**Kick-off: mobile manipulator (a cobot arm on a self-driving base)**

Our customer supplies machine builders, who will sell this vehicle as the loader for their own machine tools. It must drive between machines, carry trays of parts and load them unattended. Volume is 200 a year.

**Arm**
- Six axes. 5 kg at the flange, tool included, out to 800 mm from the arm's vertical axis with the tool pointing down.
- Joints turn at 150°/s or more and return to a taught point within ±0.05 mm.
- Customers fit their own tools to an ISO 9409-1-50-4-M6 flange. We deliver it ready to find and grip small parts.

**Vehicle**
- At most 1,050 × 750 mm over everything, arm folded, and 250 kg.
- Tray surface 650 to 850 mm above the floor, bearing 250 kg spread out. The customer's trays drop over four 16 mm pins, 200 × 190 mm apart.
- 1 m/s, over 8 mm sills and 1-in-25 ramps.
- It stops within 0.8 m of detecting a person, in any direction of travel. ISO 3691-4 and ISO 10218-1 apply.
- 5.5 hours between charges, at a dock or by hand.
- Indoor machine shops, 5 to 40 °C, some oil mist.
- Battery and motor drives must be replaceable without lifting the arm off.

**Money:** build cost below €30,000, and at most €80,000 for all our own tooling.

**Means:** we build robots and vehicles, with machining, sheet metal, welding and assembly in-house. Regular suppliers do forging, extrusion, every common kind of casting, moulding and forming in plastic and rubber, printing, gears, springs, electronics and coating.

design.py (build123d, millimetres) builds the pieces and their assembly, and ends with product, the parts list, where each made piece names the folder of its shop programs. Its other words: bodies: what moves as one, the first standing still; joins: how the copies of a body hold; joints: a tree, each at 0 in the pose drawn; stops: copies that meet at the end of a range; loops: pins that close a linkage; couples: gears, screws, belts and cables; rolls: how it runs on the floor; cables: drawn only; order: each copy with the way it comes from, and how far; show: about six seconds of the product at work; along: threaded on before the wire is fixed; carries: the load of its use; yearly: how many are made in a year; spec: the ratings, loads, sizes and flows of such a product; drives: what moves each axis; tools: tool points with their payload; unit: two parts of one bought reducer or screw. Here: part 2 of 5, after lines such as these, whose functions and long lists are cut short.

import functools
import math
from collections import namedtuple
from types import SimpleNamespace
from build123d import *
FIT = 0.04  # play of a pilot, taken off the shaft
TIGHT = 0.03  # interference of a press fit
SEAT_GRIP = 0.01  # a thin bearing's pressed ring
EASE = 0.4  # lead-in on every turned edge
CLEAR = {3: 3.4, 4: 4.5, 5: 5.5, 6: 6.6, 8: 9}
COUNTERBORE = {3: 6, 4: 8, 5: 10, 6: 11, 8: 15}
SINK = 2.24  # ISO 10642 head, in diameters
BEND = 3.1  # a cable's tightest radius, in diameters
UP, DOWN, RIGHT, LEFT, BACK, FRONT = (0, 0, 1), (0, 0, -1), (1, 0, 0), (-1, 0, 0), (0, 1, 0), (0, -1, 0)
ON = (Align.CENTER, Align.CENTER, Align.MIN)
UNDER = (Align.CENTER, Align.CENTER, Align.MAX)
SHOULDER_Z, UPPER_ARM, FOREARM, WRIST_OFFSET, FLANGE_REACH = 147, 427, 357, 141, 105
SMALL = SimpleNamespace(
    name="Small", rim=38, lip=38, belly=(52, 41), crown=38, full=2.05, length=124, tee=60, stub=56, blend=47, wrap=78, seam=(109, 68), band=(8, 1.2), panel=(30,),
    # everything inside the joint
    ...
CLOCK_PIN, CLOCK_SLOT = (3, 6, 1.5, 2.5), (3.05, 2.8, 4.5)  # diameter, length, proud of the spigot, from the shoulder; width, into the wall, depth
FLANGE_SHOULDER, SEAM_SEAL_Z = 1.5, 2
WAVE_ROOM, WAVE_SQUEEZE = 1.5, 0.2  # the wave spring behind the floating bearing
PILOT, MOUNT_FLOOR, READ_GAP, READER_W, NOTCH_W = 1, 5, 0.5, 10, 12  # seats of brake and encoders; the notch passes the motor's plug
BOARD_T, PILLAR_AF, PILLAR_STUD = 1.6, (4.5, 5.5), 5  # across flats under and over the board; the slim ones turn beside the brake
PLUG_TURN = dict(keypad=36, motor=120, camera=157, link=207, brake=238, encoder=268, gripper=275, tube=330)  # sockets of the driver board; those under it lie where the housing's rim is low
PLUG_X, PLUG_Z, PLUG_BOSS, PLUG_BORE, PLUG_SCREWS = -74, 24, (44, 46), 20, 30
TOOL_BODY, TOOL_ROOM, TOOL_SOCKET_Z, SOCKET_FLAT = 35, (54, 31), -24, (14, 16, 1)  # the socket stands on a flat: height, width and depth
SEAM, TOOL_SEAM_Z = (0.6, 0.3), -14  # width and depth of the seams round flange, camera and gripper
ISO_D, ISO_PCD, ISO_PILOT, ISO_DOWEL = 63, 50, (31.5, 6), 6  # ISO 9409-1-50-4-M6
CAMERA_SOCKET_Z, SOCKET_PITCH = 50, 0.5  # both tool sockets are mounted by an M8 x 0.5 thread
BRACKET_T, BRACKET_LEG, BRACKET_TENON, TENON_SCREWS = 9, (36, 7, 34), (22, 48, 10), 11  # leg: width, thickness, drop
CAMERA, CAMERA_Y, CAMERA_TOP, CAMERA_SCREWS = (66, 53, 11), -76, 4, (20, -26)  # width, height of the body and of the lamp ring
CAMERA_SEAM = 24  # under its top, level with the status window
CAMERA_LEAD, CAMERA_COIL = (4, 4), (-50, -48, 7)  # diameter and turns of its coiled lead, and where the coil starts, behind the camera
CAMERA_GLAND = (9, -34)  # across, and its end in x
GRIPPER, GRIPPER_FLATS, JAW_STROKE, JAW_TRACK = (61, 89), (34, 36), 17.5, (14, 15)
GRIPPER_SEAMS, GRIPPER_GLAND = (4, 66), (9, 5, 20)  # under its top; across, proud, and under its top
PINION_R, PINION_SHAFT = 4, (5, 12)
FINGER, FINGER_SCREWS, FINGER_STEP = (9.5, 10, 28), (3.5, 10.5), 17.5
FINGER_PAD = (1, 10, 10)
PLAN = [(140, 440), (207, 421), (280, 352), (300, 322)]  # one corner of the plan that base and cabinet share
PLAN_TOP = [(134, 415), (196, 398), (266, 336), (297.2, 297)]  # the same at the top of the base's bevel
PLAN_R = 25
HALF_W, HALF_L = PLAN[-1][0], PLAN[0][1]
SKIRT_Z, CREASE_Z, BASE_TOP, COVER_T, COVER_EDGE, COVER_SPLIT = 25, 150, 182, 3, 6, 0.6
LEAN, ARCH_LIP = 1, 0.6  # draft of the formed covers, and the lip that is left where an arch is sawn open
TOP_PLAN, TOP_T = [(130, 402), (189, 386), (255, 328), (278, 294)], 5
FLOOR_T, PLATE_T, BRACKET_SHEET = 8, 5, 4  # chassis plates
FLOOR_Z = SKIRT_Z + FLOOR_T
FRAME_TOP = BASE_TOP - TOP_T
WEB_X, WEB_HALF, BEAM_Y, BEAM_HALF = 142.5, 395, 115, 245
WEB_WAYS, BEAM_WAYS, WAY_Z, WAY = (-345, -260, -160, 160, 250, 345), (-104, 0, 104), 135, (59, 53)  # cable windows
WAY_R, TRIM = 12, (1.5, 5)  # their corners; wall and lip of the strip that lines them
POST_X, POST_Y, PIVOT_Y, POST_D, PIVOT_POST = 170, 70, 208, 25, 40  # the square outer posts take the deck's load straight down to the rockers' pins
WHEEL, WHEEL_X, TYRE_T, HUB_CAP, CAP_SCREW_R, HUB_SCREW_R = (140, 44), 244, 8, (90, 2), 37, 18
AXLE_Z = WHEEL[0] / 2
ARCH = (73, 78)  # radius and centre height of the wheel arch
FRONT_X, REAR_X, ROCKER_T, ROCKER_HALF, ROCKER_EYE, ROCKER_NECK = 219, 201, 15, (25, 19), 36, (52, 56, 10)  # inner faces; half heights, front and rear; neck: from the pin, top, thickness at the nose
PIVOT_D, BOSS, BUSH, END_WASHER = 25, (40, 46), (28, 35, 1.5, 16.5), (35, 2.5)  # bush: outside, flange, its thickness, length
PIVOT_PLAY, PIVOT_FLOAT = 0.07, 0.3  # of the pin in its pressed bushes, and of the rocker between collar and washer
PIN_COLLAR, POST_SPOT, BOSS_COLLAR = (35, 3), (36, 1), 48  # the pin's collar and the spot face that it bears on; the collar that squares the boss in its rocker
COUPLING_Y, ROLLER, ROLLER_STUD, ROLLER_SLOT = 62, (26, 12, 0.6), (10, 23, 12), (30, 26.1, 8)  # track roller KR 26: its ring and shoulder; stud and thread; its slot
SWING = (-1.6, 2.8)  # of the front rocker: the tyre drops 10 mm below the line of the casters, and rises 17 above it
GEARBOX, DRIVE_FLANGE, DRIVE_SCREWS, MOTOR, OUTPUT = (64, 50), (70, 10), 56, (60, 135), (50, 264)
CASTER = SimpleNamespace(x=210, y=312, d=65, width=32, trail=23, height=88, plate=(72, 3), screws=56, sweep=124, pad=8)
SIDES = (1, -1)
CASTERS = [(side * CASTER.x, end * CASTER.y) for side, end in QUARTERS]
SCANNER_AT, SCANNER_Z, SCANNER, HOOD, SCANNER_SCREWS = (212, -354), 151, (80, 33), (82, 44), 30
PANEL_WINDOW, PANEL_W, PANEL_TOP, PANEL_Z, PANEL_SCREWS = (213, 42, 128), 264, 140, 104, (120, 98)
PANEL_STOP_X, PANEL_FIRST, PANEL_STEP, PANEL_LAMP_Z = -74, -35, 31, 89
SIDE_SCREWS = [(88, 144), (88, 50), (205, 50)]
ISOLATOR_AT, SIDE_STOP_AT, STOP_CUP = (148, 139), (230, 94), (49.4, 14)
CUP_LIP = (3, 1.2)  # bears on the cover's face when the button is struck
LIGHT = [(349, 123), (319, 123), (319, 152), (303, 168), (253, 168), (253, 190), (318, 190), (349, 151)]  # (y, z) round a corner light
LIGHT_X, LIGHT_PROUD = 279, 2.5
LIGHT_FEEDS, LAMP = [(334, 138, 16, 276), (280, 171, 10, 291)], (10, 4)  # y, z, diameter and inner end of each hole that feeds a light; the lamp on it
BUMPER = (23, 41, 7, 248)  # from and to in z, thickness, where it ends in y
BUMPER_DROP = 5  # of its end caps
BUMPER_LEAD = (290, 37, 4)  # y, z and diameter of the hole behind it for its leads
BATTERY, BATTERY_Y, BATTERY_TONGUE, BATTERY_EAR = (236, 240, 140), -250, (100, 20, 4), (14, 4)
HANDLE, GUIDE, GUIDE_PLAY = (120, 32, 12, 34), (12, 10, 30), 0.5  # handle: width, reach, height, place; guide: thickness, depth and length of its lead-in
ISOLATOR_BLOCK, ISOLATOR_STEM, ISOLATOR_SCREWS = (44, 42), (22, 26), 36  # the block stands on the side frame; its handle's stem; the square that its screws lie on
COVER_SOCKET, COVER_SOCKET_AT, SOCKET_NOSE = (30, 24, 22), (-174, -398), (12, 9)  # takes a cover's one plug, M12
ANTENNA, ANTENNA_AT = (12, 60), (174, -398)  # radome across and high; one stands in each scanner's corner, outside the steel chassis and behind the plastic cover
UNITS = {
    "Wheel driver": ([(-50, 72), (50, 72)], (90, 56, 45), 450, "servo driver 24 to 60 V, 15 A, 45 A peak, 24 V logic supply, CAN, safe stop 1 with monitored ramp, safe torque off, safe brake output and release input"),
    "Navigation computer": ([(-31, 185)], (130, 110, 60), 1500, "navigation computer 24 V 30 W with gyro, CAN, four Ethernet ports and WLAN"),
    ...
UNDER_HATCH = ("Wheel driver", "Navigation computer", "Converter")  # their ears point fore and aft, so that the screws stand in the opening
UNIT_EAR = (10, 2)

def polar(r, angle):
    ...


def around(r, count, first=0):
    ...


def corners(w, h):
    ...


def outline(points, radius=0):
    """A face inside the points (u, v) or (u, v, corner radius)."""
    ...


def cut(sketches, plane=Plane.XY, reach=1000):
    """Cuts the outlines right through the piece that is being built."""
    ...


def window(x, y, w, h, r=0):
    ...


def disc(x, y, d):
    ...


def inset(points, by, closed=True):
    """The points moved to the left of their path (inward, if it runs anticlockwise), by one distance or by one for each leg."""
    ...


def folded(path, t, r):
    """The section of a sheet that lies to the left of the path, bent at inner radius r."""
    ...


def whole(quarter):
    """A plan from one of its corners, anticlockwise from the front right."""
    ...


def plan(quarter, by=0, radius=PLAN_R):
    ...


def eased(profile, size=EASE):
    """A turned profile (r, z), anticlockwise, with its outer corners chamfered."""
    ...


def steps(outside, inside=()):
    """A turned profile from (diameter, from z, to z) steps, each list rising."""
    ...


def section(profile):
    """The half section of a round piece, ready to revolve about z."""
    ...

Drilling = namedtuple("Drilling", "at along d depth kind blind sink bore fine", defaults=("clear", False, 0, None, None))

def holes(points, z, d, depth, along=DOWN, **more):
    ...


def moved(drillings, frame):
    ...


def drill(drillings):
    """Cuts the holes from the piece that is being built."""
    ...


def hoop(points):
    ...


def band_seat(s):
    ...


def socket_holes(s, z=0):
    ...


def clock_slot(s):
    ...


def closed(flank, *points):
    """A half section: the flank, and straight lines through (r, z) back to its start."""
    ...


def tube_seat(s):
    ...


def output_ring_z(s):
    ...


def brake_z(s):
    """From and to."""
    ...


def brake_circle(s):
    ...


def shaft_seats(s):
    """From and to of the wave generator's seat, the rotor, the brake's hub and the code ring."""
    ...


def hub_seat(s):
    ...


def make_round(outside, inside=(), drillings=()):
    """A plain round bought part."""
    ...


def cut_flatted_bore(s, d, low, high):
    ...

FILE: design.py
def make_rotor(s):
    low, high = shaft_seats(s).rotor
    with BuildPart() as rotor:
        revolve(section(steps([(s.gap_d - 0.8, low, high)], [(s.rotor_d, low, high)])))
        with Locations((0, 0, low)), PolarLocations(s.gap_d / 2, 16):
            Box(4, 1, high - low, align=ON, mode=Mode.SUBTRACT)
    return rotor.part


def mount_spigot(s):
    return s.code[0] + 3


def make_brake(s):
    low, top = brake_z(s)
    inside = [(s.lip_d, low, low + 1.9), (s.disc_d + 1, low + 1.9, low + 4.1), (s.lip_d, low + 4.1, top - PILOT - 0.2), (mount_spigot(s), top - PILOT - 0.2, top)]
    return make_round([(s.brake[0] - FIT, low, top)], inside, holes(brake_circle(s), top, CLEAR[3], s.brake[1]))


def make_brake_disc(s):
    (foot, top), low, hub = brake_z(s), shaft_seats(s).hub[0], s.lip_d - 1.5
    with BuildPart() as disc:
        revolve(section(steps([(hub, low, foot + 2), (s.disc_d, foot + 2, foot + 4), (hub, foot + 4, top - 3)])))
        cut_flatted_bore(s, hub_seat(s), low, top - 3)
    return disc.part


def make_motor_code_ring(s):
    ends = shaft_seats(s).code
    return make_round([(s.code[0], *ends)], [(s.ring[0] - 2, *ends)])


def make_output_code_ring(s):
    ends = output_ring_z(s), output_ring_z(s) + s.code[1]
    return make_round([(s.code[0], *ends)], [(tube_seat(s), *ends)])


def tube_bearing_z(s):
    return s.reader - s.tube_ring[3]


def encoder_mount_profile(s):
    foot, floor, seat = brake_z(s)[1], s.reader - MOUNT_FLOOR, s.tube_ring[2]
    inside = [(s.code[0] + 1, foot - PILOT, floor), (seat - 2, floor, tube_bearing_z(s)), (seat - SEAT_GRIP, tube_bearing_z(s), s.reader)]
    return eased(steps([(mount_spigot(s) - FIT, foot - PILOT, foot), (s.brake[0], foot, s.reader)], inside), 0.3)


def encoder_mount_holes(s):
    return holes(brake_circle(s), s.reader, CLEAR[3], s.reader - brake_z(s)[1])


def reader_slot(s, play=0):
    return Rot(0, 0, PLUG_TURN["encoder"]) * window(s.tube_ring[2] / 2 + 1.2 + 20, 0, 40 - play, READER_W - play, 3)


def make_encoder_mount(s):
    """A cup over the motor's code ring, centred in the brake. It takes the brake's screws, the wire tube's bearing and the reader."""
    with BuildPart() as mount:
        revolve(section(encoder_mount_profile(s)))
        extrude(Pos(0, 0, s.reader) * reader_slot(s), -MOUNT_FLOOR, mode=Mode.SUBTRACT)
        drill(encoder_mount_holes(s))
    return mount.part


def make_encoder_reader(s):
    """Reads the motor's ring below it and the output's ring above."""
    with BuildPart() as reader:
        extrude(Pos(0, 0, s.reader) * reader_slot(s, 0.1), -MOUNT_FLOOR)
        Cylinder(s.brake[0] / 2, s.reader, align=ON, mode=Mode.INTERSECT)
    return reader.part


def make_lip_seal(d, seat, width, low):
    return make_round([(seat + TIGHT, low, low + width)], [(d + 0.02, low, low + 1), (d + 2, low + 1, low + width)])


def make_joint_seal(s):
    """Pressed to its depth by a stepped driver that stops on the housing's face."""
    track, width = s.seam_seal
    return make_lip_seal(track, s.mouth, width, SEAM_SEAL_Z)


def make_bearing_ring(ring, outer):
    bore, shoulder, d, width = ring
    r, back = shoulder / 2 + 0.05 * outer, (d if outer else bore) / 2
    balls = [(r, width / 4), (r + width / 5, width / 2), (r, 3 * width / 4)]
    with BuildPart() as part:
        revolve(section([(back, 0), (r, 0), *balls, (r, width), (back, width)]))
    return part.part


def make_wave_spring(s):
    """Three waves, which stand higher than their room."""
    outside, inside, t, _ = s.wave_spring
    rise = (WAVE_ROOM + WAVE_SQUEEZE - t) / 2
    edges = [hoop([(*polar(d / 2, a), rise * (1 + math.cos(math.radians(3 * a)))) for a in range(0, 360, 10)]) for d in (outside, inside)]
    with BuildPart() as spring:
        extrude(Face.make_surface_from_curves(*edges), t, dir=UP)
    return spring.part


def make_pillar(length, flats):
    with BuildPart() as pillar:
        with BuildSketch():
            RegularPolygon(flats / 2, 6, major_radius=False, rotation=30)
        extrude(amount=length)
        Cylinder(1.5, PILLAR_STUD, align=UNDER)
        with Locations((0, 0, length)):
            Cylinder(1.5, 7, align=UNDER, mode=Mode.SUBTRACT)
    return pillar.part


# ---------------------------------------------------------------- arm: tool end
TOOL_FACE = SMALL.tee - FLANGE_REACH
TOOL_SOCKET = Plane((SOCKET_FLAT[2] - SMALL.rim, 0, TOOL_SOCKET_Z), x_dir=DOWN, z_dir=LEFT)


def tool_flange_profile():
    s, (pilot, deep) = SMALL, ISO_PILOT
    seat, floor = -s.spigot[1] - 0.5, -TOOL_ROOM[1]
    outside = [(ISO_D, TOOL_FACE, -TOOL_BODY), (2 * s.rim, -TOOL_BODY, -s.band[0]), (2 * band_seat(s), -s.band[0], 0)]
    inside = [(pilot, TOOL_FACE, TOOL_FACE + deep), (20, TOOL_FACE + deep, floor), (TOOL_ROOM[0], floor, seat), (s.spigot[0], seat, 0)]
    return eased(steps(outside, inside))


def iso_circle():
    return around(ISO_PCD / 2, 4, 45)


def tool_flange_holes():
    face = holes(iso_circle(), TOOL_FACE, 6, 9.5, UP, kind="tapped", blind=True) + holes([(ISO_PCD / 2, 0)], TOOL_FACE, ISO_DOWEL, 7, UP, kind="reamed", blind=True)
    return face + moved(holes([(0, 0)], 0, 8, SMALL.rim - TOOL_ROOM[0] / 2, kind="tapped", fine=SOCKET_PITCH), TOOL_SOCKET) + socket_holes(SMALL)


def socket_flat():
    return TOOL_SOCKET * window(0, 0, *SOCKET_FLAT[:2], 3.5)


def make_tool_flange():
    with BuildPart() as flange:
        revolve(section(tool_flange_profile()))
        revolve(Plane.XZ * window(SMALL.rim, TOOL_SEAM_Z, 2 * SEAM[1], SEAM[0]), mode=Mode.SUBTRACT)
        extrude(socket_flat(), 2 * SOCKET_FLAT[2], dir=LEFT, mode=Mode.SUBTRACT)
        extrude(clock_slot(SMALL), -CLOCK_SLOT[2], mode=Mode.SUBTRACT)
        drill(tool_flange_holes())
    return flange.part


def coil(x, y, z, d, quarters, rise):
    """The corners of a cable's anticlockwise coil about z, wound as tightly as it may bend; rise is 1 or -1."""
    reach, pitch = (BEND * d + 0.5) * math.sqrt(2), rise * (d + 0.6)
    return [(x + u, y + v, z + pitch * k / 4) for k in range(quarters + 1) for u, v in [polar(reach, 45 + 90 * k)]]


CAMERA_BACK = CAMERA_Y + CAMERA[0] / 2
CAMERA_LOOPS = coil(*CAMERA_COIL, CAMERA_LEAD[0], 4 * CAMERA_LEAD[1] + 2, -1)
CAMERA_ENTRY = (CAMERA_GLAND[1], *CAMERA_LOOPS[-1][1:])


def bracket_plan():
    with BuildSketch() as sketch:
        Circle(ISO_D / 2)
        Rectangle(BRACKET_LEG[0], -CAMERA_BACK, align=(Align.CENTER, Align.MAX))
        fillet(sketch.vertices().group_by(Axis.Y)[1], 6)
    return sketch.sketch


def tenon_plan(play=0):
    return outline(corners(BRACKET_TENON[0] + play, BRACKET_TENON[1] + play), 3)


def bracket_spigot():
    return disc(0, 0, ISO_PILOT[0] - FIT)


def leg_plan():
    return Pos(0, CAMERA_BACK + BRACKET_LEG[1] / 2) * outline(corners(*BRACKET_LEG[:2]))


def camera_screws():
    return [(x * CAMERA_SCREWS[0] / 2, CAMERA_BACK + BRACKET_LEG[1], CAMERA_SCREWS[1]) for x in (-1, 1)]


def tenon_screws(y):
    return [(x * TENON_SCREWS / 2, y, -BRACKET_T - BRACKET_TENON[2] / 2) for x in (-1, 1)]


def bracket_holes():
    bolts = holes(iso_circle(), -BRACKET_T, CLEAR[6], BRACKET_T, UP, bore=(COUNTERBORE[6], 6.2)) + holes([(ISO_PCD / 2, 0)], 0, ISO_DOWEL, BRACKET_T, kind="reamed")
    camera = [Drilling((x, CAMERA_BACK, z), BACK, CLEAR[3], BRACKET_LEG[1]) for x, _, z in camera_screws()]
    return bolts + camera + [Drilling(p, FRONT, 4, 9, "tapped", True) for p in tenon_screws(BRACKET_TENON[1] / 2)]


def make_camera_bracket():
    """Lies between the tool flange and the gripper; its leg carries the camera."""
    with BuildPart() as bracket:
        extrude(bracket_plan(), -BRACKET_T)
        extrude(leg_plan(), -BRACKET_LEG[2])
        extrude(tenon_plan(), -BRACKET_T - BRACKET_TENON[2])
        extrude(bracket_spigot(), ISO_PILOT[1] - 2)
        drill(bracket_holes())
    return bracket.part


def camera_plan(z, width, bevel):
    h = width / 2
    return Pos(0, CAMERA_Y, z) * outline(whole([(h - bevel, h), (h, h - bevel)]))


def camera_threads():
    return [Drilling((x, CAMERA_BACK, z), FRONT, 3, 7, "tapped") for x, _, z in camera_screws()]


def make_camera():
    width, height, _ = CAMERA
    seam, share = CAMERA_TOP - CAMERA_SEAM, (height - CAMERA_SEAM) / (height - 5)
    with BuildPart() as camera:
        loft([camera_plan(CAMERA_TOP - height, width, 6), camera_plan(CAMERA_TOP - 5, width - 11, 4), camera_plan(CAMERA_TOP - 4.9, width - 14, 4), camera_plan(CAMERA_TOP, width - 17, 4)], ruled=True)
        extrude(camera_plan(seam, width, 1) - camera_plan(seam, width - 11 * share - 2 * SEAM[1], 6 - 2 * share), SEAM[0] / 2, both=True, mode=Mode.SUBTRACT)
        with Locations((0, CAMERA_BACK, -5)):
            Box(BRACKET_LEG[0], 8, BRACKET_LEG[2], align=(Align.CENTER, Align.MAX, Align.MAX))
        with Locations((16, CAMERA_Y - 15, CAMERA_TOP)):
            Cylinder(4.5, 4, align=ON)
        with Locations(Plane(CAMERA_ENTRY, z_dir=RIGHT)):
            Cylinder(CAMERA_GLAND[0] / 2, 10, align=ON)
        with Locations((width / 2 - 2, CAMERA_Y + 4, seam)):
            Box(5, 15, 2.5, mode=Mode.SUBTRACT)  # status window
        drill(camera_threads())
    return camera.part


def make_camera_lamp():
    width, height, ring = CAMERA
    with BuildPart() as lamp:
        loft([camera_plan(CAMERA_TOP - height - ring, width - 8, 10), camera_plan(CAMERA_TOP - height, width, 6)], ruled=True)
        extrude(camera_plan(CAMERA_TOP - height - ring, width - 14, 9), 1, mode=Mode.SUBTRACT)
    return lamp.part


def make_camera_window():
    with BuildPart() as window:
        extrude(camera_plan(CAMERA_TOP - sum(CAMERA[1:]), CAMERA[0] - 14, 9), 1)
    return window.part


GRIPPER_END = -BRACKET_T - GRIPPER[1]
JAW_LUG = 5  # thickness of the lug that takes a finger
JAW_BACK = JAW_STROKE + 0.5 + JAW_LUG
TENON_WALL = BRACKET_TENON[1] / 2 + 3.5


def make_gripper():
    (d, length), (across, start), (track, deep) = GRIPPER, GRIPPER_FLATS, JAW_TRACK
    with BuildPart() as gripper:
        with Locations((0, 0, -BRACKET_T)):
            Cylinder(d / 2, length, align=UNDER)
        for side in (1, -1):
            flat = [(side * across / 2, GRIPPER_END), (side * across / 2, -BRACKET_T - start - 8), (side * d / 2, -BRACKET_T - start), (side * d / 2, GRIPPER_END)]
            extrude(Plane.YZ * outline(flat), d, both=True, mode=Mode.SUBTRACT)
            with Locations((0, side * (TENON_WALL + 5), -BRACKET_T)):
                Box(d, 10, 14, align=UNDER, mode=Mode.SUBTRACT)
        for drop in GRIPPER_SEAMS:
            core = disc(0, 0, d - 2 * SEAM[1]) & window(0, 0, d, across - 2 * SEAM[1] if drop > start else d)
            extrude(Pos(0, 0, -BRACKET_T - drop) * (disc(0, 0, d + 2) - core), SEAM[0] / 2, both=True, mode=Mode.SUBTRACT)
        with BuildSketch(Plane((1 - d / 2, 0, -BRACKET_T - GRIPPER_GLAND[2]), z_dir=LEFT)):
            RegularPolygon(GRIPPER_GLAND[0] / 2, 6, major_radius=False)
        extrude(amount=GRIPPER_GLAND[1] + 1)
        extrude(Pos(0, 0, -BRACKET_T) * tenon_plan(0.06), -BRACKET_TENON[2] - 0.5, mode=Mode.SUBTRACT)
        with Locations((0, 0, GRIPPER_END)):
            Box(d, track - 5, 3, align=ON, mode=Mode.SUBTRACT)
        with Locations((0, 0, GRIPPER_END + 3)):
            Box(d, track, 5, align=ON, mode=Mode.SUBTRACT)
            Box(d, track - 8, 8, align=ON, mode=Mode.SUBTRACT)
            Box(2 * (JAW_BACK + 4), track, deep - 3, align=ON, mode=Mode.SUBTRACT)
        drill([Drilling(p, FRONT, CLEAR[4], 4) for p in tenon_screws(TENON_WALL)] + holes([(0, 0)], GRIPPER_END + deep, PINION_SHAFT[0] + 0.06, PINION_SHAFT[1] + 0.1, UP))
    return gripper.part


def make_gripper_pinion():
    top = GRIPPER_END + JAW_TRACK[1]
    return make_round([(2 * PINION_R, top - 6, top - 0.05), (PINION_SHAFT[0], top - 0.05, top + PINION_SHAFT[1])])


def finger_screws(x):
    return [(x, 0, GRIPPER_END - 1 - z) for z in FINGER_SCREWS]


def jaw_threads():
    return [Drilling(p, LEFT, 3, JAW_LUG, "tapped") for p in finger_screws(JAW_BACK)]


def make_jaw():
    """A slide with its rack; the other one is the same, turned round."""
    (track, deep), outer, inner = JAW_TRACK, JAW_BACK + 4, JAW_STROKE + 0.5
    low, rack = (Align.MAX, Align.CENTER, Align.MIN), track / 2 - PINION_R - 0.1
    with BuildPart() as jaw:
        with Locations((outer, 0, GRIPPER_END + 3.05)):
            Box(outer - inner, track - 0.1, 4.9, align=low)
        with Locations((outer, 0, GRIPPER_END - 1)):
            Box(outer - inner, track - 5.1, 5, align=low)
        with Locations((JAW_BACK, 0, GRIPPER_END - 15)):
            Box(JAW_LUG, FINGER[1], 14.5, align=low)
        with Locations((outer, (track / 2 + PINION_R) / 2, GRIPPER_END + 7)):
            Box(outer - inner, rack, 3, align=low)
        with Locations((outer, (track / 2 + PINION_R) / 2, GRIPPER_END + 9)):
            Box(outer + 8, rack, deep - 9.05, align=low)
        drill(jaw_threads())
    return jaw.part


def finger_outline():
    thick, _, length = FINGER
    face, outer, top, step = JAW_STROKE + FINGER_PAD[0], JAW_STROKE + thick, GRIPPER_END - 1, GRIPPER_END - FINGER_STEP
    return outline([(JAW_BACK, top), (JAW_BACK, step, 2.2), (face, step), (face, top - length, 1), (outer, top - length, 3), (outer, top)])


def finger_holes():
    return [Drilling(p, LEFT, CLEAR[3], 4.5, sink=SINK * 3) for p in finger_screws(JAW_STROKE + FINGER[0])]


def make_finger():
    with BuildPart() as finger:
        extrude(Plane.XZ * finger_outline(), FINGER[1] / 2, both=True)
        drill(finger_holes())
    return finger.part


PAD_PLANE = Plane((JAW_STROKE, 0, GRIPPER_END - FINGER_STEP - FINGER_PAD[2] / 2), x_dir=BACK, z_dir=RIGHT)


def make_finger_pad():
    with BuildPart() as pad:
        extrude(outline(corners(*FINGER_PAD[1:]), 1), FINGER_PAD[0])
    return pad.part


def make_keypad():
    """Five keys, and four status lights, each on a pad that is let into the bezel."""
    r = SMALL.panel[0] - 0.4
    with BuildPart() as keypad:
        bezel = [(r, 0), (r, 2), (27.8, 2), (27.8, 1), (27.2, 1), (27.2, 2.4), (21, 2.4)]
        revolve(section([(0, 0), *bezel, (20, 4), (15.6, 4), (15.6, 3), (15, 3), (15, 4), (8.6, 4), (8.6, 3), (8, 3), (8, 4.4), (0, 4.4)]))
        with Locations((0, 0, 3)), PolarLocations(11.8, 4, 45):
            Box(7, 0.6, 2, align=ON, mode=Mode.SUBTRACT)
        for turn in range(45, 360, 90):
            pad = [(23.6, -4.5), (27, -7.5), (28.8, -4.5), (28.8, 4.5), (27, 7.5), (23.6, 4.5)]
            extrude(Pos(0, 0, 1) * Rot(0, 0, turn) * outline(inset(pad, -0.5), 1), 2, dir=UP, mode=Mode.SUBTRACT)
            extrude(Pos(0, 0, 1) * Rot(0, 0, turn) * outline(pad, 1), 1.4, dir=UP)
        with BuildSketch(Plane.XY.offset(1)), PolarLocations(26.5, 4, 45):
            SlotOverall(8, 2.5, rotation=90)
        extrude(amount=2)
    return keypad.part


def make_round_socket():
    """M8 panel socket."""
    return make_round([(8, -5, 0), (11, 0, 2), (8, 2, 8)])


def make_angled_plug():
    """Screws onto the socket; its lead leaves along x."""
    with BuildPart() as plug:
        revolve(section(steps([(10.5, 3, 10), (9, 10, 19)])))
        with Locations(Plane((0, 0, 14), z_dir=RIGHT)):
            Cone(4.6, 3.6, 23, align=ON)
        Cylinder(4, 8, align=ON, mode=Mode.SUBTRACT)
    return plug.part


def plug_catch(play=0):
    """Two ramps on the socket, which the plug's lever snaps behind."""
    return outline([(12 + play, 15 - play), (12 + play, 16), (11, 20), (-11, 20), (-12 - play, 16), (-12 - play, 15 - play)])


def make_arm_socket():
    """Bulkhead housing of a size 3A heavy-duty connector."""
    with BuildPart() as socket:
        extrude(outline(corners(40, 28), 4), 3)
        extrude(outline(corners(23, 24), 3), 22)
        extrude(Plane.XZ * plug_catch(), 3, both=True)
        drill(holes(around(PLUG_SCREWS / 2, 2), 3, CLEAR[3], 3))
    return socket.part


ARM_PLUG = (10, 90, 124)  # where its hood starts and ends, and the end of its gland


def make_arm_plug():
    start, end, gland = ARM_PLUG
    with BuildPart() as plug:
        loft([Pos(0, 0, z) * outline(corners(w, w), r) for z, w, r in ((start, 27, 4), (end - 12, 27, 4), (end, 24, 8))], ruled=True)
        revolve(section([(0, end), (10.5, end), (10.5, end + 16), (12, end + 16), (12, gland - 6), (8, gland), (0, gland)]))
        with BuildSketch(Plane.XY.offset(end + 16)):
            RegularPolygon(12.1, 6, major_radius=False)
        extrude(amount=gland - end - 22)
        for y, z in ((3, 25), (0, 38)):  # the lever's rivets, and the studs that it locks on
            extrude(Plane.YZ * disc(y, z, 5), 16, both=True)
        for side in (1, -1):
            lever = [(-6, 14), (4, 16), (4, 26), (-8, 34), (-20, 44), (-21, 41), (-11, 28)]
            extrude(Plane.YZ.offset(side * 14.2) * outline(lever), 0.8, both=True)
        extrude(outline(corners(23.06, 24.06), 3), 22, mode=Mode.SUBTRACT)
        extrude(Plane.XZ * plug_catch(0.05), 3.2, both=True, mode=Mode.SUBTRACT)
    return plug.part


# ---------------------------------------------------------------- base: chassis
def lean_at(z):
    return (z - SKIRT_Z) * math.tan(math.radians(LEAN))


def side_plane(y, z, depth=0):
    """On the right flank of the base, looking out."""
    out = polar(1, LEAN)
    return Plane((HALF_W - lean_at(z), y, z), x_dir=BACK, z_dir=(out[0], 0, out[1])).offset(-depth)


def front_plane(x, z, depth=0):
    out = polar(1, LEAN)
    return Plane((x, lean_at(z) - HALF_L, z), x_dir=RIGHT, z_dir=(0, -out[0], out[1])).offset(-depth)


def both_ends(points):
    return points + [(-x, -y) for x, y in points]


SIDE_FEET = [(HALF_W - 22, y) for y in (-195, -110, 110, 195)]
PANEL_FEET = [(x, 24 - HALF_L) for x in (-110, 110)]
BATTERY_FRONT = BATTERY_Y - BATTERY[1] / 2


def unit_ears(name):
    turned = name in UNDER_HATCH
    return around((UNITS[name][1][turned] + UNIT_EAR[0]) / 2, 2, 90 * turned)


SOCKET_EARS = around((COVER_SOCKET[0] + UNIT_EAR[0]) / 2, 2)
UNIT_SCREWS = [(x + u, y + v) for name, facts in UNITS.items() for x, y in facts[0] for u, v in unit_ears(name)]
UNIT_SCREWS += [(x + u, y + v) for x, y in both_ends([COVER_SOCKET_AT]) + both_ends([ANTENNA_AT]) for u, v in SOCKET_EARS]


def floor_holes():
    threads = [(5, both_ends(SIDE_FEET + PANEL_FEET)), (4, UNIT_SCREWS)]
    return [h for m, points in threads for h in holes(points, FLOOR_Z, m, FLOOR_T, kind="tapped")]


def make_floor_plate():
    with BuildPart() as plate:
        extrude(Pos(0, 0, SKIRT_Z) * plan(PLAN, COVER_T + 1.5), FLOOR_T)
        for inner, width in ((FRONT_X - DRIVE_FLANGE[1] - 4, 2 * ARCH[0] + 10), (MOTOR_END + MOTOR[1] - 5, GEARBOX[0] + 16)):  # wheel and gearbox drop into these
            cut([window(side * HALF_W, 0, 2 * (HALF_W - inner), width, 10) for side in SIDES])
        cut([disc(x, y, CASTER.sweep) for x, y in CASTERS])
        drill(floor_holes())
    return plate.part


FRAME_H, FRAME_MID, SLOT = FRAME_TOP - FLOOR_Z, (FRAME_TOP + FLOOR_Z) / 2, PLATE_T + 0.2


def web_holes():
    """Reamed in line with the pivot posts once the chassis is welded."""
    return [Drilling((PLATE_T / 2, y, AXLE_Z), LEFT, PIVOT_D, PLATE_T, "reamed") for y in (-PIVOT_Y, PIVOT_Y)]


def make_web():
    """Stands lengthwise on the floor plate and slots into the cross beams."""
    with BuildPart() as web:
        extrude(Plane.YZ * window(0, FRAME_MID, 2 * WEB_HALF, FRAME_H), PLATE_T / 2, both=True)
        cut([window(y, WAY_Z, *WAY, WAY_R) for y in WEB_WAYS] + [window(0, FLOOR_Z, 88, 180, 12)], Plane.YZ)
        cut([window(y, FRAME_TOP, SLOT, FRAME_H + 0.4) for y in (-BEAM_Y, BEAM_Y)], Plane.YZ)
        drill(web_holes())
    return web.part


def swing_stops():
    """The notch's lower and upper edge, which the front rocker meets at the ends of its travel."""
    lever = PIVOT_Y - BEAM_Y + PLATE_T / 2
    return [AXLE_Z + lever * math.tan(math.radians(a)) + math.copysign(ROCKER_HALF[0], a) / math.cos(math.radians(a)) for a in SWING]


def make_cross_beam():
    low, high = swing_stops()
    with BuildPart() as beam:
        extrude(Plane.XZ * window(0, FRAME_MID, 2 * BEAM_HALF, FRAME_H), PLATE_T / 2, both=True)
        cut([window(x, WAY_Z, *WAY, WAY_R) for x in BEAM_WAYS] + [window(0, FLOOR_Z, BATTERY_TONGUE[0] + 2, 2 * BATTERY_TONGUE[2] + 1.2)], Plane.XZ)
        for side in (1, -1):
            notch = window(side * BEAM_HALF, (low + high) / 2, 2 * (BEAM_HALF - REAR_X + 6), high - low, 3)
            cut([notch, window(side * WEB_X, FLOOR_Z, SLOT, FRAME_H)], Plane.XZ)
    return beam.part


def make_edge_trim():
    def way_grown(by):
        return window(0, 0, WAY[0] + 2 * by, WAY[1] + 2 * by, WAY_R + by)

    wall, lip = TRIM
    with BuildPart() as trim:
        extrude(way_grown(lip), PLATE_T / 2 + wall, both=True)
        extrude(way_grown(2 * lip), PLATE_T / 2, both=True, mode=Mode.SUBTRACT)
        extrude(way_grown(0), PLATE_T / 2, both=True)
        cut([way_grown(-wall)])
    return trim.part


def chassis_post_profile():
    return eased(steps([(POST_D, 0, FRAME_H)]), 0.5)


def chassis_post_holes():
    return holes([(0, 0)], FRAME_H, 8, 18, kind="tapped", blind=True)


def make_chassis_post():
    with BuildPart() as post:
        revolve(section(chassis_post_profile()))
        drill(chassis_post_holes())
    return post.part


def pin_seat():
    """Spot-faced and reamed once the chassis is welded."""
    return Drilling((PIVOT_POST / 2, 0, AXLE_Z - FLOOR_Z), LEFT, PIVOT_D, PIVOT_POST, "reamed", bore=POST_SPOT)


def make_pivot_post():
    with BuildPart() as post:
        Box(PIVOT_POST, PIVOT_POST, FRAME_H, align=ON)
        drill([*chassis_post_holes(), pin_seat()])
    return post.part


POST_FACE = POST_X + PIVOT_POST / 2 - POST_SPOT[1]
JOURNAL_X = POST_FACE + PIN_COLLAR[1]
BOSS_X = JOURNAL_X + BUSH[2] + PIVOT_FLOAT / 2
PIVOT_END = BOSS_X + BOSS[1] + BUSH[2] + PIVOT_FLOAT / 2


def pivot_pin_profile():
    """Its tail lies in the post and is welded behind the web, which draws its collar home; the turned length of its journal alone sets the rocker's float."""
    return eased(steps([(PIVOT_D - FIT, WEB_X - PLATE_T / 2, POST_FACE), (PIN_COLLAR[0], POST_FACE, JOURNAL_X), (PIVOT_D - PIVOT_PLAY, JOURNAL_X, PIVOT_END)]), 0.5)


def pivot_pin_holes():
    return holes([(0, 0)], PIVOT_END, 8, 17, kind="tapped", blind=True)


def make_pivot_pin():
    with BuildPart() as pin:
        revolve(section(pivot_pin_profile()))
        drill(pivot_pin_holes())
    return pin.part


GUIDE_X, GUIDE_FRONT = (BATTERY[0] / 2 + GUIDE_PLAY, WEB_X - PLATE_T / 2), BATTERY_FRONT + BATTERY_EAR[1]
BATTERY_SCREW = ((GUIDE_X[0] + GUIDE[1] + GUIDE_X[1]) / 2, GUIDE[0] / 2)  # x, and height over the floor plate


def battery_guide_holes():
    return [Drilling((BATTERY_SCREW[0], GUIDE_FRONT, 0), BACK, 5, 10, "tapped", True)]


def make_battery_guide():
    """Leads the battery in, and takes the screw of its ear; the left one is the same, turned over."""
    (t, deep, long), (inner, outer), rear = GUIDE, GUIDE_X, -BEAM_Y - 15
    with BuildPart() as guide:
        extrude(outline([(inner + deep, GUIDE_FRONT), (outer, GUIDE_FRONT), (outer, rear), (inner, rear), (inner, GUIDE_FRONT + long)]), t / 2, both=True)
        drill(battery_guide_holes())
    return guide.part


# ---------------------------------------------------------------- base: rockers, drives and casters
PAD_TOP = CASTER.height + CASTER.pad

def rocker_outline(end, half, inboard):
    """In the rocker's own frame: x along the robot, y up from the pin. It rises over its caster's sweep; inboard is the upper edge of its other arm."""
    (neck, top, nose), seat = ROCKER_NECK, PAD_TOP - AXLE_Z
    near, far = (CASTER.y - PIVOT_Y + side * CASTER.plate[0] / 2 for side in (-1, 1))
    upper = [(-55, half, 30), (-10, ROCKER_EYE, 30), (neck, top, 30), (far - 6, seat + nose, 4), (far - 6, seat, 0), (near, seat, 0), (near, seat - CASTER.pad, 0)]
    lower = [(22, -ROCKER_EYE + 2, 20), (-25, -ROCKER_EYE + 2, 30), (-55, -half, 30)]
    return outline([(end * (PIVOT_Y + u), z, r) for u, z, r in upper + lower] + [(y, -z, r) for y, z, r in inboard] + inboard[::-1])


def roller_slot(less=0):
    length, height, r = ROLLER_SLOT
    return window(COUPLING_Y, 0, length - less, height - less, r)


def front_rocker_holes():
    return holes([(0, 0)], ROCKER_T, GEARBOX[0], ROCKER_T, kind="bored") + holes(corners(DRIVE_SCREWS, DRIVE_SCREWS), ROCKER_T, CLEAR[5], ROCKER_T)


def front_rocker_outline():
    half, ring = ROCKER_HALF[0], DRIVE_FLANGE[0] / 2 + 5
    inboard = [(-ring - 35, half, 30), (-ring, ring, 9), (ring, ring, 9), (ring + 14, half + 3, 9), (COUPLING_Y + 30, half + 3, 15)]
    return rocker_outline(-1, half, inboard) - disc(-PIVOT_Y, 0, BOSS[0] + 0.2)


def make_front_rocker():
    with BuildPart() as rocker:
        extrude(front_rocker_outline(), ROCKER_T)
        cut([roller_slot()])
        drill(front_rocker_holes())
    return rocker.part


def rear_rocker_holes():
    return holes([(COUPLING_Y, 0)], ROCKER_T, ROLLER_STUD[0], ROCKER_T, kind="reamed")


def make_rear_rocker():
    half = ROCKER_HALF[1]
    with BuildPart() as rocker:
        extrude(rocker_outline(1, half, [(COUPLING_Y - half - 1, half, half - 1)]), ROCKER_T)
        cut([disc(PIVOT_Y, 0, BOSS[0] + 0.2)])
        drill(rear_rocker_holes())
    return rocker.part


COLLAR_Z = (REAR_X + ROCKER_T - BOSS_X, FRONT_X - BOSS_X)


def boss_profile(stock=0):
    """A front rocker lies on one face of its collar, a rear one on the other. The stock in its bore and on its ends comes off after welding."""
    ends = -stock, BOSS[1] + stock
    tube = eased(steps([(BOSS[0], *ends)], [(BUSH[0] - 2 * stock, *ends)]), 0.5 + stock)
    return tube[:2] + [(d / 2, z) for d, z in zip((BOSS[0], BOSS_COLLAR, BOSS_COLLAR, BOSS[0]), sorted(2 * COLLAR_Z))] + tube[2:]


def make_rocker_boss():
    with BuildPart() as boss:
        revolve(section(boss_profile()))
    return boss.part


def caster_pad_holes():
    return holes(corners(CASTER.screws, CASTER.screws), PAD_TOP, 6, CASTER.pad, kind="tapped")


def make_caster_pad():
    with BuildPart() as pad:
        extrude(Pos(0, 0, CASTER.height) * window(0, 0, CASTER.plate[0], CASTER.plate[0], 4), CASTER.pad)
        drill(caster_pad_holes())
    return pad.part


def make_bush():
    d, flange, t, length = BUSH
    return make_round([(flange, -t, 0), (d + TIGHT, 0, length - t)], [(PIVOT_D, -t, length - t)])


def make_roller_stud():
    """z runs outward from the rear rocker's face."""
    (_, width, shoulder), (d, length, _) = ROLLER, ROLLER_STUD
    return make_round([(d, -length, 0), (18, 0, shoulder + 2), (13, shoulder + 2, shoulder + width - 2), (18, shoulder + width - 2, 2 * shoulder + width)])


def make_roller_ring():
    d, width, shoulder = ROLLER
    low, high = shoulder + 2.05, shoulder + width - 2.05
    return make_round([(d, shoulder, shoulder + width)], [(18.1, shoulder, low), (13.05, low, high), (18.1, high, shoulder + width)])


def make_roller_nut():
    with BuildPart() as nut:
        with BuildSketch():
            RegularPolygon(8, 6, major_radius=False)
            Circle(ROLLER_STUD[0] / 2, mode=Mode.SUBTRACT)
        extrude(amount=-5)
    return nut.part


def drive_threads():
    return holes(corners(DRIVE_SCREWS, DRIVE_SCREWS), FRONT_X, 5, DRIVE_FLANGE[1], kind="tapped")


MOTOR_END = FRONT_X - DRIVE_FLANGE[1] - GEARBOX[1] - MOTOR[1]


def make_wheel_drive():
    """Servo motor and planetary gearbox; z runs outward along the axle, from the robot's middle."""
    nose = OUTPUT[1] - 12
    with BuildPart() as drive:
        extrude(Pos(0, 0, MOTOR_END) * outline(corners(MOTOR[0], MOTOR[0]), 10), MOTOR[1])
        revolve(section(steps([(GEARBOX[0] - FIT, MOTOR_END + MOTOR[1], nose)], [(40, MOTOR_END + MOTOR[1], nose)])))
        extrude(Pos(0, 0, FRONT_X) * outline(corners(DRIVE_FLANGE[0], DRIVE_FLANGE[0]), 6), -DRIVE_FLANGE[1])
        with Locations((0, MOTOR[0] / 2 + 3, MOTOR_END + 40)):
            Box(24, 6, 40)
        with Locations((0, 0, FRONT_X - DRIVE_FLANGE[1])):
            Cylinder(20, DRIVE_FLANGE[1], align=ON, mode=Mode.SUBTRACT)
        drill(drive_threads())
    return drive.part


def output_threads():
    return holes(around(HUB_SCREW_R, 6), OUTPUT[1], 5, 11, kind="tapped")


def make_wheel_drive_output():
    d, face = OUTPUT
    return make_round([(39.9, MOTOR_END + MOTOR[1] + 0.1, face - 11.5), (d - FIT, face - 11.5, face)], drillings=output_threads())


HUB_D, HUB_FACE, HUB_WEB = WHEEL[0] - 2 * TYRE_T, WHEEL_X + WHEEL[1], OUTPUT[1] + 8


def hub_profile():
    seat = HUB_FACE - HUB_CAP[1]
    inside = [(HUB_D - 16, WHEEL_X, OUTPUT[1] - 2), (OUTPUT[0], OUTPUT[1] - 2, OUTPUT[1]), (22, OUTPUT[1], HUB_WEB), (60, HUB_WEB, seat), (HUB_CAP[0] + 0.4, seat, HUB_FACE)]
    return eased(steps([(HUB_D, WHEEL_X, HUB_FACE)], inside))


def hub_holes():
    return holes(around(HUB_SCREW_R, 6), HUB_WEB, CLEAR[5], HUB_WEB - OUTPUT[1]) + holes(around(CAP_SCREW_R, 6, 30), HUB_FACE - HUB_CAP[1], 3, 7.5, kind="tapped", blind=True)


def make_hub():
    with BuildPart() as hub:
        revolve(section(hub_profile()))
        drill(hub_holes())
    return hub.part


def make_tyre():
    r = WHEEL[0] / 2
    with BuildPart() as tyre:
        revolve(section([(HUB_D / 2, WHEEL_X + EASE), (r, WHEEL_X + EASE, 4), (r, HUB_FACE - EASE, 4), (HUB_D / 2, HUB_FACE - EASE)]))
    return tyre.part


def make_hub_cap():
    return make_round([(HUB_CAP[0], HUB_FACE - HUB_CAP[1], HUB_FACE)], drillings=holes(around(CAP_SCREW_R, 6, 30), HUB_FACE, CLEAR[3], HUB_CAP[1]))


def make_caster_plate():
    size, t = CASTER.plate
    with BuildPart() as plate:
        extrude(Pos(0, 0, CASTER.height) * outline(corners(size, size), 6), -t)
        revolve(section(steps([(30, CASTER.height - t - 8, CASTER.height - t - 5), (24, CASTER.height - t - 5, CASTER.height - t)])))
        drill(holes(corners(CASTER.screws, CASTER.screws), CASTER.height, CLEAR[6], t))
    return plate.part


CASTER_AXLE = Plane((0, CASTER.trail, CASTER.d / 2), z_dir=RIGHT)


def make_caster_fork():
    top, half, axle = CASTER.height - CASTER.plate[1], CASTER.width / 2 + 0.5, CASTER.d / 2
    cheek = outline([(-11, top - 10), (CASTER.trail - 6, axle - 8, 6), (CASTER.trail + 9, axle - 8, 6), (CASTER.trail + 9, axle + 6), (11, top - 10)])
    with BuildPart() as fork:
        revolve(section([(0, top - 12), (25, top - 12), (25, top - 0.1), (12.05, top - 0.1), (12.05, top - 4.95), (15.05, top - 4.95), (15.05, top - 8.05), (0, top - 8.05)]))
        for side in (1, -1):
            extrude(Plane.YZ.offset(side * (half + 1.5)) * cheek, 1.5, both=True)
        with Locations(CASTER_AXLE):
            Cylinder(4, 2 * half + 2)
    return fork.part


def make_caster_wheel():
    """Its tread is crowned, so that it swivels lightly."""
    r, half = CASTER.d / 2, CASTER.width / 2
    with BuildPart() as wheel:
        revolve(closed(Edge.make_three_point_arc((r - 2.5, 0, -half), (r, 0, 0), (r - 2.5, 0, half)), (4.04, half), (4.04, -half)))
    return wheel.part


# ---------------------------------------------------------------- base: covers and what stands in them
@functools.cache
def cover_body(by):
    """The base's skin, moved in by so much."""
    crease, crown = inset(whole(PLAN), lean_at(CREASE_Z)), whole(PLAN_TOP)
    sides = zip(crease, crease[1:] + crease[:1], crown, crown[1:] + crown[:1])
    runs = [(Vector(b) - Vector(a)).normalized().cross(Vector(c) + Vector(d) - Vector(a) - Vector(b)).Z / 2 for a, b, c, d in sides]
    bevels = [math.atan2(run, BASE_TOP - CREASE_Z) for run in runs]
    rows = [(SKIRT_Z - 10, by + lean_at(SKIRT_Z - 10)), (CREASE_Z - by * math.tan(max(bevels) / 2), by + lean_at(CREASE_Z))]
    wires = [plan(PLAN, inward).outer_wire().moved(Pos(0, 0, z)) for z, inward in rows]
    top = outline(inset(crown, [by * (1 / math.cos(b) - math.tan(b)) for b in bevels]), PLAN_R - by)
    with BuildPart() as body:
        add(Solid.make_loft([*wires, top.outer_wire().moved(Pos(0, 0, BASE_TOP - by))], ruled=True))
        fillet(body.faces().sort_by(Axis.Z)[-1].edges(), COVER_EDGE - by)
    return body.part


def top_opening():
    return plan(TOP_PLAN, -1)


FACET = Vector(PLAN[2][0] - PLAN[1][0], PLAN[1][1] - PLAN[2][1]).normalized()
SCANNER_PLANE = Plane((*SCANNER_AT, 0), x_dir=FACET, z_dir=UP)


def scanner_notch():
    """Behind the scanner its edge runs lengthwise, so that the cover can be drawn off the end."""
    half, flank = SCANNER[0] / 2 + 1, 2 - SCANNER[0] / 2
    behind = (half + 70 * FACET.Y, flank + 70 * FACET.X)
    return SCANNER_PLANE * outline([(-half, -60), (half, -60), (half, flank), behind, (-half - 9, behind[1]), (-half - 9, -18), (-half, -42)], 7)


def panel_window():
    w, low, high = PANEL_WINDOW
    return window(0, (low + high) / 2, w, high - low, 8)


def arch(grow=0):
    r, top = ARCH[0] + grow, sum(ARCH) + grow
    return outline([(-r - 3, 0, 7), (r + 3, 0, 7), (r - 2, top, r - 2), (2 - r, top, r - 2)])


def cover_holes(rear):
    """On the cover as it lies at the front; the rear one is turned round, so its switches are on its own left."""
    switches = [(-1, *ISOLATOR_AT, ISOLATOR_STEM[0] + 0.5, COVER_T + 1), (-1, *SIDE_STOP_AT, STOP_CUP[0] + 0.6, COVER_T + 2)] * rear
    flanks = [(side, *p, CLEAR[4], COVER_T + 1) for side in (1, -1) for p in SIDE_SCREWS] + [(side, y, z, d, HALF_W - x) for side in SIDES for y, z, d, x in LIGHT_FEEDS] + switches
    flanks += [(-1, *BUMPER_LEAD, COVER_T + 1)]
    end = [Drilling((side * PANEL_SCREWS[0], lean_at(PANEL_SCREWS[1]) - HALF_L, PANEL_SCREWS[1]), BACK, CLEAR[4], COVER_T + 1) for side in (1, -1)]
    return end + [Drilling((side * (HALF_W - lean_at(z)), -y, z), (-side, 0, 0), d, depth) for side, y, z, d, depth in flanks]


def make_cover(rear):
    with BuildPart() as cover:
        add(cover_body(0))
        extrude(Plane.YZ * arch(COVER_T), HALF_W + ARCH_LIP, both=True)
        add(cover_body(COVER_T), mode=Mode.SUBTRACT)
        with Locations((0, -COVER_SPLIT, SKIRT_Z)):
            Box(3 * HALF_W, 2 * HALF_L, BASE_TOP, align=(Align.CENTER, Align.MAX, Align.MIN), mode=Mode.INTERSECT)
        extrude(Pos(0, 0, BASE_TOP + 1) * top_opening(), -COVER_T - 2, mode=Mode.SUBTRACT)
        extrude(Pos(0, 0, CREASE_Z - 1) * scanner_notch(), BASE_TOP, mode=Mode.SUBTRACT)
        cut([panel_window()], Plane.XZ.offset(HALF_L), 10)
        cut([arch()], Plane.YZ)
        drill(cover_holes(rear))
    return cover.part


def make_front_cover():
    return make_cover(False)


def make_rear_cover():
    return make_cover(True)


def make_right_light():
    """A clear light guide, frosted on its back, that lies on the cover's corner; a stub at each of its arms reaches through the cover to a lamp."""
    with BuildPart() as stubs:
        for y, z, d, x in LIGHT_FEEDS:
            extrude(Plane.YZ.offset(x) * disc(-y, z, d - 0.8), 40, dir=RIGHT)
        add(cover_body(-LIGHT_PROUD / 2), mode=Mode.INTERSECT)
    relief = cover_body(-0.7).split(Plane.XY.offset(CREASE_Z - 6))  # room for the formed creases
    with BuildPart() as mitre:  # the seam where its two arms meet
        (y0, z0), (y1, z1) = LIGHT[3], LIGHT[6]
        extrude(Plane.YZ.offset(LIGHT_X - 1) * outline([(-y0 - 0.5, z0), (0.5 - y0, z0), (0.5 - y1, z1), (-y1 - 0.5, z1)]), 40, dir=RIGHT)
        add(cover_body(0.5 - LIGHT_PROUD), mode=Mode.SUBTRACT)
    with BuildPart() as light:
        extrude(Plane.YZ.offset(LIGHT_X) * outline([(-y, z) for y, z in LIGHT], 2), 40, dir=RIGHT)
        add(cover_body(-LIGHT_PROUD), mode=Mode.INTERSECT)
        add([cover_body(-0.15), relief, mitre.part], mode=Mode.SUBTRACT)
        add(stubs.part)
    return light.part


def make_left_light():
    with BuildPart() as light:
        add(make_right_light())
        mirror(about=Plane.YZ, mode=Mode.REPLACE)
    return light.part


def make_lamp():
    size, t = LAMP
    with BuildPart() as lamp:
        Box(t, size, size)
    return lamp.part


def make_bumper():
    low, high, t, end = BUMPER
    rows = [(low, t - 4), (low + 3, t), (low + 8, t), (low + 9, t - 1), (low + 10, t), (high - 3, t), (high, t - 4)]
    with BuildPart() as bumper:
        loft([Pos(0, 0, z) * plan(PLAN, -out) for z, out in rows], ruled=True)
        with Locations((0, -end, 0)):
            Box(3 * HALF_W, HALF_L, 100, align=(Align.CENTER, Align.MAX, Align.MIN), mode=Mode.INTERSECT)
        for side in SIDES:  # end caps, each closed by a screw
            with Locations((side * (HALF_W + 3), -end, low - BUMPER_DROP)):
                Box(10, 12, high - low + BUMPER_DROP + 4, align=ON)
            with Locations(Plane((side * (HALF_W + 8), -end, low - 1), z_dir=(side, 0, 0))):
                Cone(2.8, 2, 1, align=ON)
        add(cover_body(-0.05), mode=Mode.SUBTRACT)
    return bumper.part


def upright_section(outer, top, foot):
    """A sheet that leans with the cover, behind its face at outer, and stands on a foot turned inward."""
    inner = outer - COVER_T / math.cos(math.radians(LEAN))
    return folded([(inner - foot, FLOOR_Z), (inner - lean_at(FLOOR_Z), FLOOR_Z), (inner - lean_at(top), top)], BRACKET_SHEET, BRACKET_SHEET)


def side_screw_planes(depth=0):
    return [side_plane(way * y, z, depth) for way in (-1, 1) for y, z in SIDE_SCREWS]


def into(plane, d, depth, kind="clear"):
    return Drilling(tuple(plane.origin), tuple(-plane.z_dir), d, depth, kind)


ISOLATOR_FIXING = corners(ISOLATOR_SCREWS, ISOLATOR_SCREWS)[::2]


def isolator_screw_holes():
    return moved(holes(ISOLATOR_FIXING, 0, CLEAR[4], BRACKET_SHEET, sink=SINK * 4), side_plane(*ISOLATOR_AT, COVER_T))


def side_frame_holes():
    isolator = [into(side_plane(*ISOLATOR_AT, COVER_T), ISOLATOR_STEM[0] + 0.5, BRACKET_SHEET), *isolator_screw_holes()]
    return holes(SIDE_FEET, FLOOR_Z + BRACKET_SHEET, CLEAR[5], BRACKET_SHEET) + [into(p, 4, BRACKET_SHEET, "tapped") for p in side_screw_planes(COVER_T)] + isolator


def make_side_frame():
    """The right one carries the isolator. It steps down under the stop button's cup, so that it backs the cover there and lets it slide off."""
    flank, (y, z), rim = side_plane(0, 0), SIDE_STOP_AT, STOP_CUP[0] / 2 + 5
    with BuildPart() as frame:
        extrude(Plane.XZ * upright_section(HALF_W, FRAME_TOP - 5, 30), y + rim, both=True)
        cut([window(side * (y - rim + 100), z - rim + 100, 200, 200, 6) for side in SIDES], flank, 20)
        cut([arch(5)], flank, 40)
        drill(side_frame_holes())
    return frame.part


PANEL_X = [PANEL_FIRST + k * PANEL_STEP for k in range(5)]
CHARGER, CHARGER_SCREWS, INLET_AT = (170, 50, 7), 150, (-70, 58)


def panel_holes(rear):
    fixing = holes(PANEL_FEET, FLOOR_Z + BRACKET_SHEET, CLEAR[5], BRACKET_SHEET)
    fixing += [into(front_plane(side * PANEL_SCREWS[0], PANEL_SCREWS[1], COVER_T), 4, BRACKET_SHEET, "tapped") for side in (1, -1)]
    if rear:
        fixing += [into(front_plane(*INLET_AT, COVER_T), 22.5, BRACKET_SHEET, "drilled")]
        return fixing + [into(front_plane(x, PANEL_SCREWS[1], COVER_T), *size) for x, *size in ((0, 24, BRACKET_SHEET), *((side * CHARGER_SCREWS / 2, 4, BRACKET_SHEET, "tapped") for side in (1, -1)))]
    sizes = [(PANEL_STOP_X, PANEL_Z, 22.3), (PANEL_X[0], PANEL_Z, 22.3), *((x, PANEL_Z, 16.2) for x in PANEL_X[1:]), (PANEL_X[1], PANEL_LAMP_Z, 5.2)]
    return fixing + [into(front_plane(x, z, COVER_T), d, BRACKET_SHEET) for x, z, d in sizes]


def make_panel(rear):
    with BuildPart() as panel:
        extrude(Plane((0, 0, 0), x_dir=FRONT, z_dir=LEFT) * upright_section(HALF_L, PANEL_TOP, 32), PANEL_W / 2, both=True)
        drill(panel_holes(rear))
    return panel.part


def make_button_panel():
    return make_panel(False)


def make_charging_panel():
    return make_panel(True)


def make_charging_contacts():
    w, h, t = CHARGER
    with BuildPart() as block:
        extrude(outline(corners(w, h), 6), t - 1)
        with Locations((-36, 0), (36, 0)):
            Box(56, h - 14, t, align=ON)
        Cylinder(10, 14, align=UNDER)
        drill(holes(around(CHARGER_SCREWS / 2, 2), t - 1, CLEAR[4], t - 1))
    return block.part


STOP_BARREL, BUTTON_BARREL = 36, 26


def make_charging_socket():
    return make_round([(22, -BUTTON_BARREL, 0), (26, 0, 3), (24, 3, 8)])


def make_stop_button(head):
    with BuildPart() as button:
        revolve(section([(0, -STOP_BARREL), (11, -STOP_BARREL), (11, 0), (13.5, 0), (13.5, 8), (10, 8), (10, 12), (head / 2, 15), (head / 2, 25, 2.5), (0, 26)]))
    return button.part


def make_push_button():
    """A bevelled bezel, a sunk light ring and the button."""
    with BuildPart() as button:
        revolve(section([(0, -BUTTON_BARREL), (8, -BUTTON_BARREL), (8, 0), (9, 0), (9, 1.2), (8, 2), (7.2, 2), (7.2, 1.2), (6, 1.2), (6, 3, 0.6), (0, 3)]))
    return button.part


def make_network_socket():
    with BuildPart() as socket:
        revolve(section(steps([(22, -BUTTON_BARREL, 0), (26, 0, 3)])))
        extrude(Pos(0, 0, 3) * outline([(-6, -5), (6, -5), (6, 2), (3, 2), (3, 5), (-3, 5), (-3, 2), (-6, 2)]), -14, mode=Mode.SUBTRACT)
    return socket.part


def make_ring_nut(d):
    with BuildPart() as nut:
        with BuildSketch():
            RegularPolygon(d / 2 + 1.5, 6, major_radius=False)
            Circle(d / 2, mode=Mode.SUBTRACT)
        extrude(amount=-4)
    return nut.part


def make_isolator_plate():
    with BuildPart() as plate:
        extrude(outline(corners(48, 48), 6), 5)
        extrude(Plane.YZ.offset(22) * (window(12, 13, 11, 26, 3) - disc(12, 20, 6)), 2, dir=RIGHT)  # for a padlock
        drill(holes([(0, 0)], 5, 22.2, 5))
    return plate.part


def make_isolator_handle():
    """Comes out of the block, in the off position only, before the cover is drawn off."""
    d, stem = ISOLATOR_STEM
    with BuildPart() as handle:
        revolve(section([(0, -stem), (d / 2, -stem), (d / 2, 0), (22, 0), (22, 7, 2), (0, 7)]))
        extrude(Plane.YZ * outline([(-21, 6), (21, 6), (19, 30, 3), (-19, 30, 3)]), 5.5, both=True)
    return handle.part


def isolator_threads():
    return holes(ISOLATOR_FIXING, 0, 4, 9, kind="tapped")


def make_isolator_block():
    with BuildPart() as block:
        extrude(outline(corners(ISOLATOR_BLOCK[0], ISOLATOR_BLOCK[0]), 4), -ISOLATOR_BLOCK[1])
        Cylinder(ISOLATOR_STEM[0] / 2, 17, align=UNDER, mode=Mode.SUBTRACT)
        drill(isolator_threads())
    return block.part


def make_stop_cup():
    """Goes in from outside, so that a blow presses its lip onto the cover."""
    (d, deep), (lip, proud), t = STOP_CUP, CUP_LIP, 2.5
    outside = [(11.2, -deep - t), (20, -deep - t), (d / 2, -COVER_T - t), (d / 2, 0), (d / 2 + lip, 0), (d / 2 + lip - 0.5, proud)]
    with BuildPart() as cup:
        revolve(section([*outside, (d / 2 - 1.5, proud), (18, -deep), (11.2, -deep)]))
    return cup.part


SCANNER_FEET = [(x * SCANNER_SCREWS / 2, SCANNER[0] / 2 + 20) for x in (-1, 1)]


def scanner_threads():
    return [Drilling((x, SCANNER[0] / 2, SCANNER_Z + 8), FRONT, 5, 9, "tapped") for x, _ in SCANNER_FEET]


def make_scanner():
    half, (d, high), top = SCANNER[0] / 2, HOOD, SCANNER_Z + SCANNER[1]
    with BuildPart() as scanner:
        extrude(Pos(0, 0, SCANNER_Z) * outline(corners(2 * half, 2 * half), 6), SCANNER[1])
        revolve(section([(0, top), (d / 2 - 8, top), (d / 2 - 2, top + 14), (d / 2, top + high - 12), (d / 2, top + high, 4), (0, top + high)]))
        with Locations((half - 16, -half, SCANNER_Z + 16)):
            Box(18, 1.2, 20, mode=Mode.SUBTRACT)  # display
        drill(scanner_threads())
    return scanner.part


def scanner_bracket_holes():
    return holes(SCANNER_FEET, FRAME_TOP, CLEAR[5], PLATE_T) + [h._replace(along=BACK, d=CLEAR[5], depth=PLATE_T, kind="clear") for h in scanner_threads()]
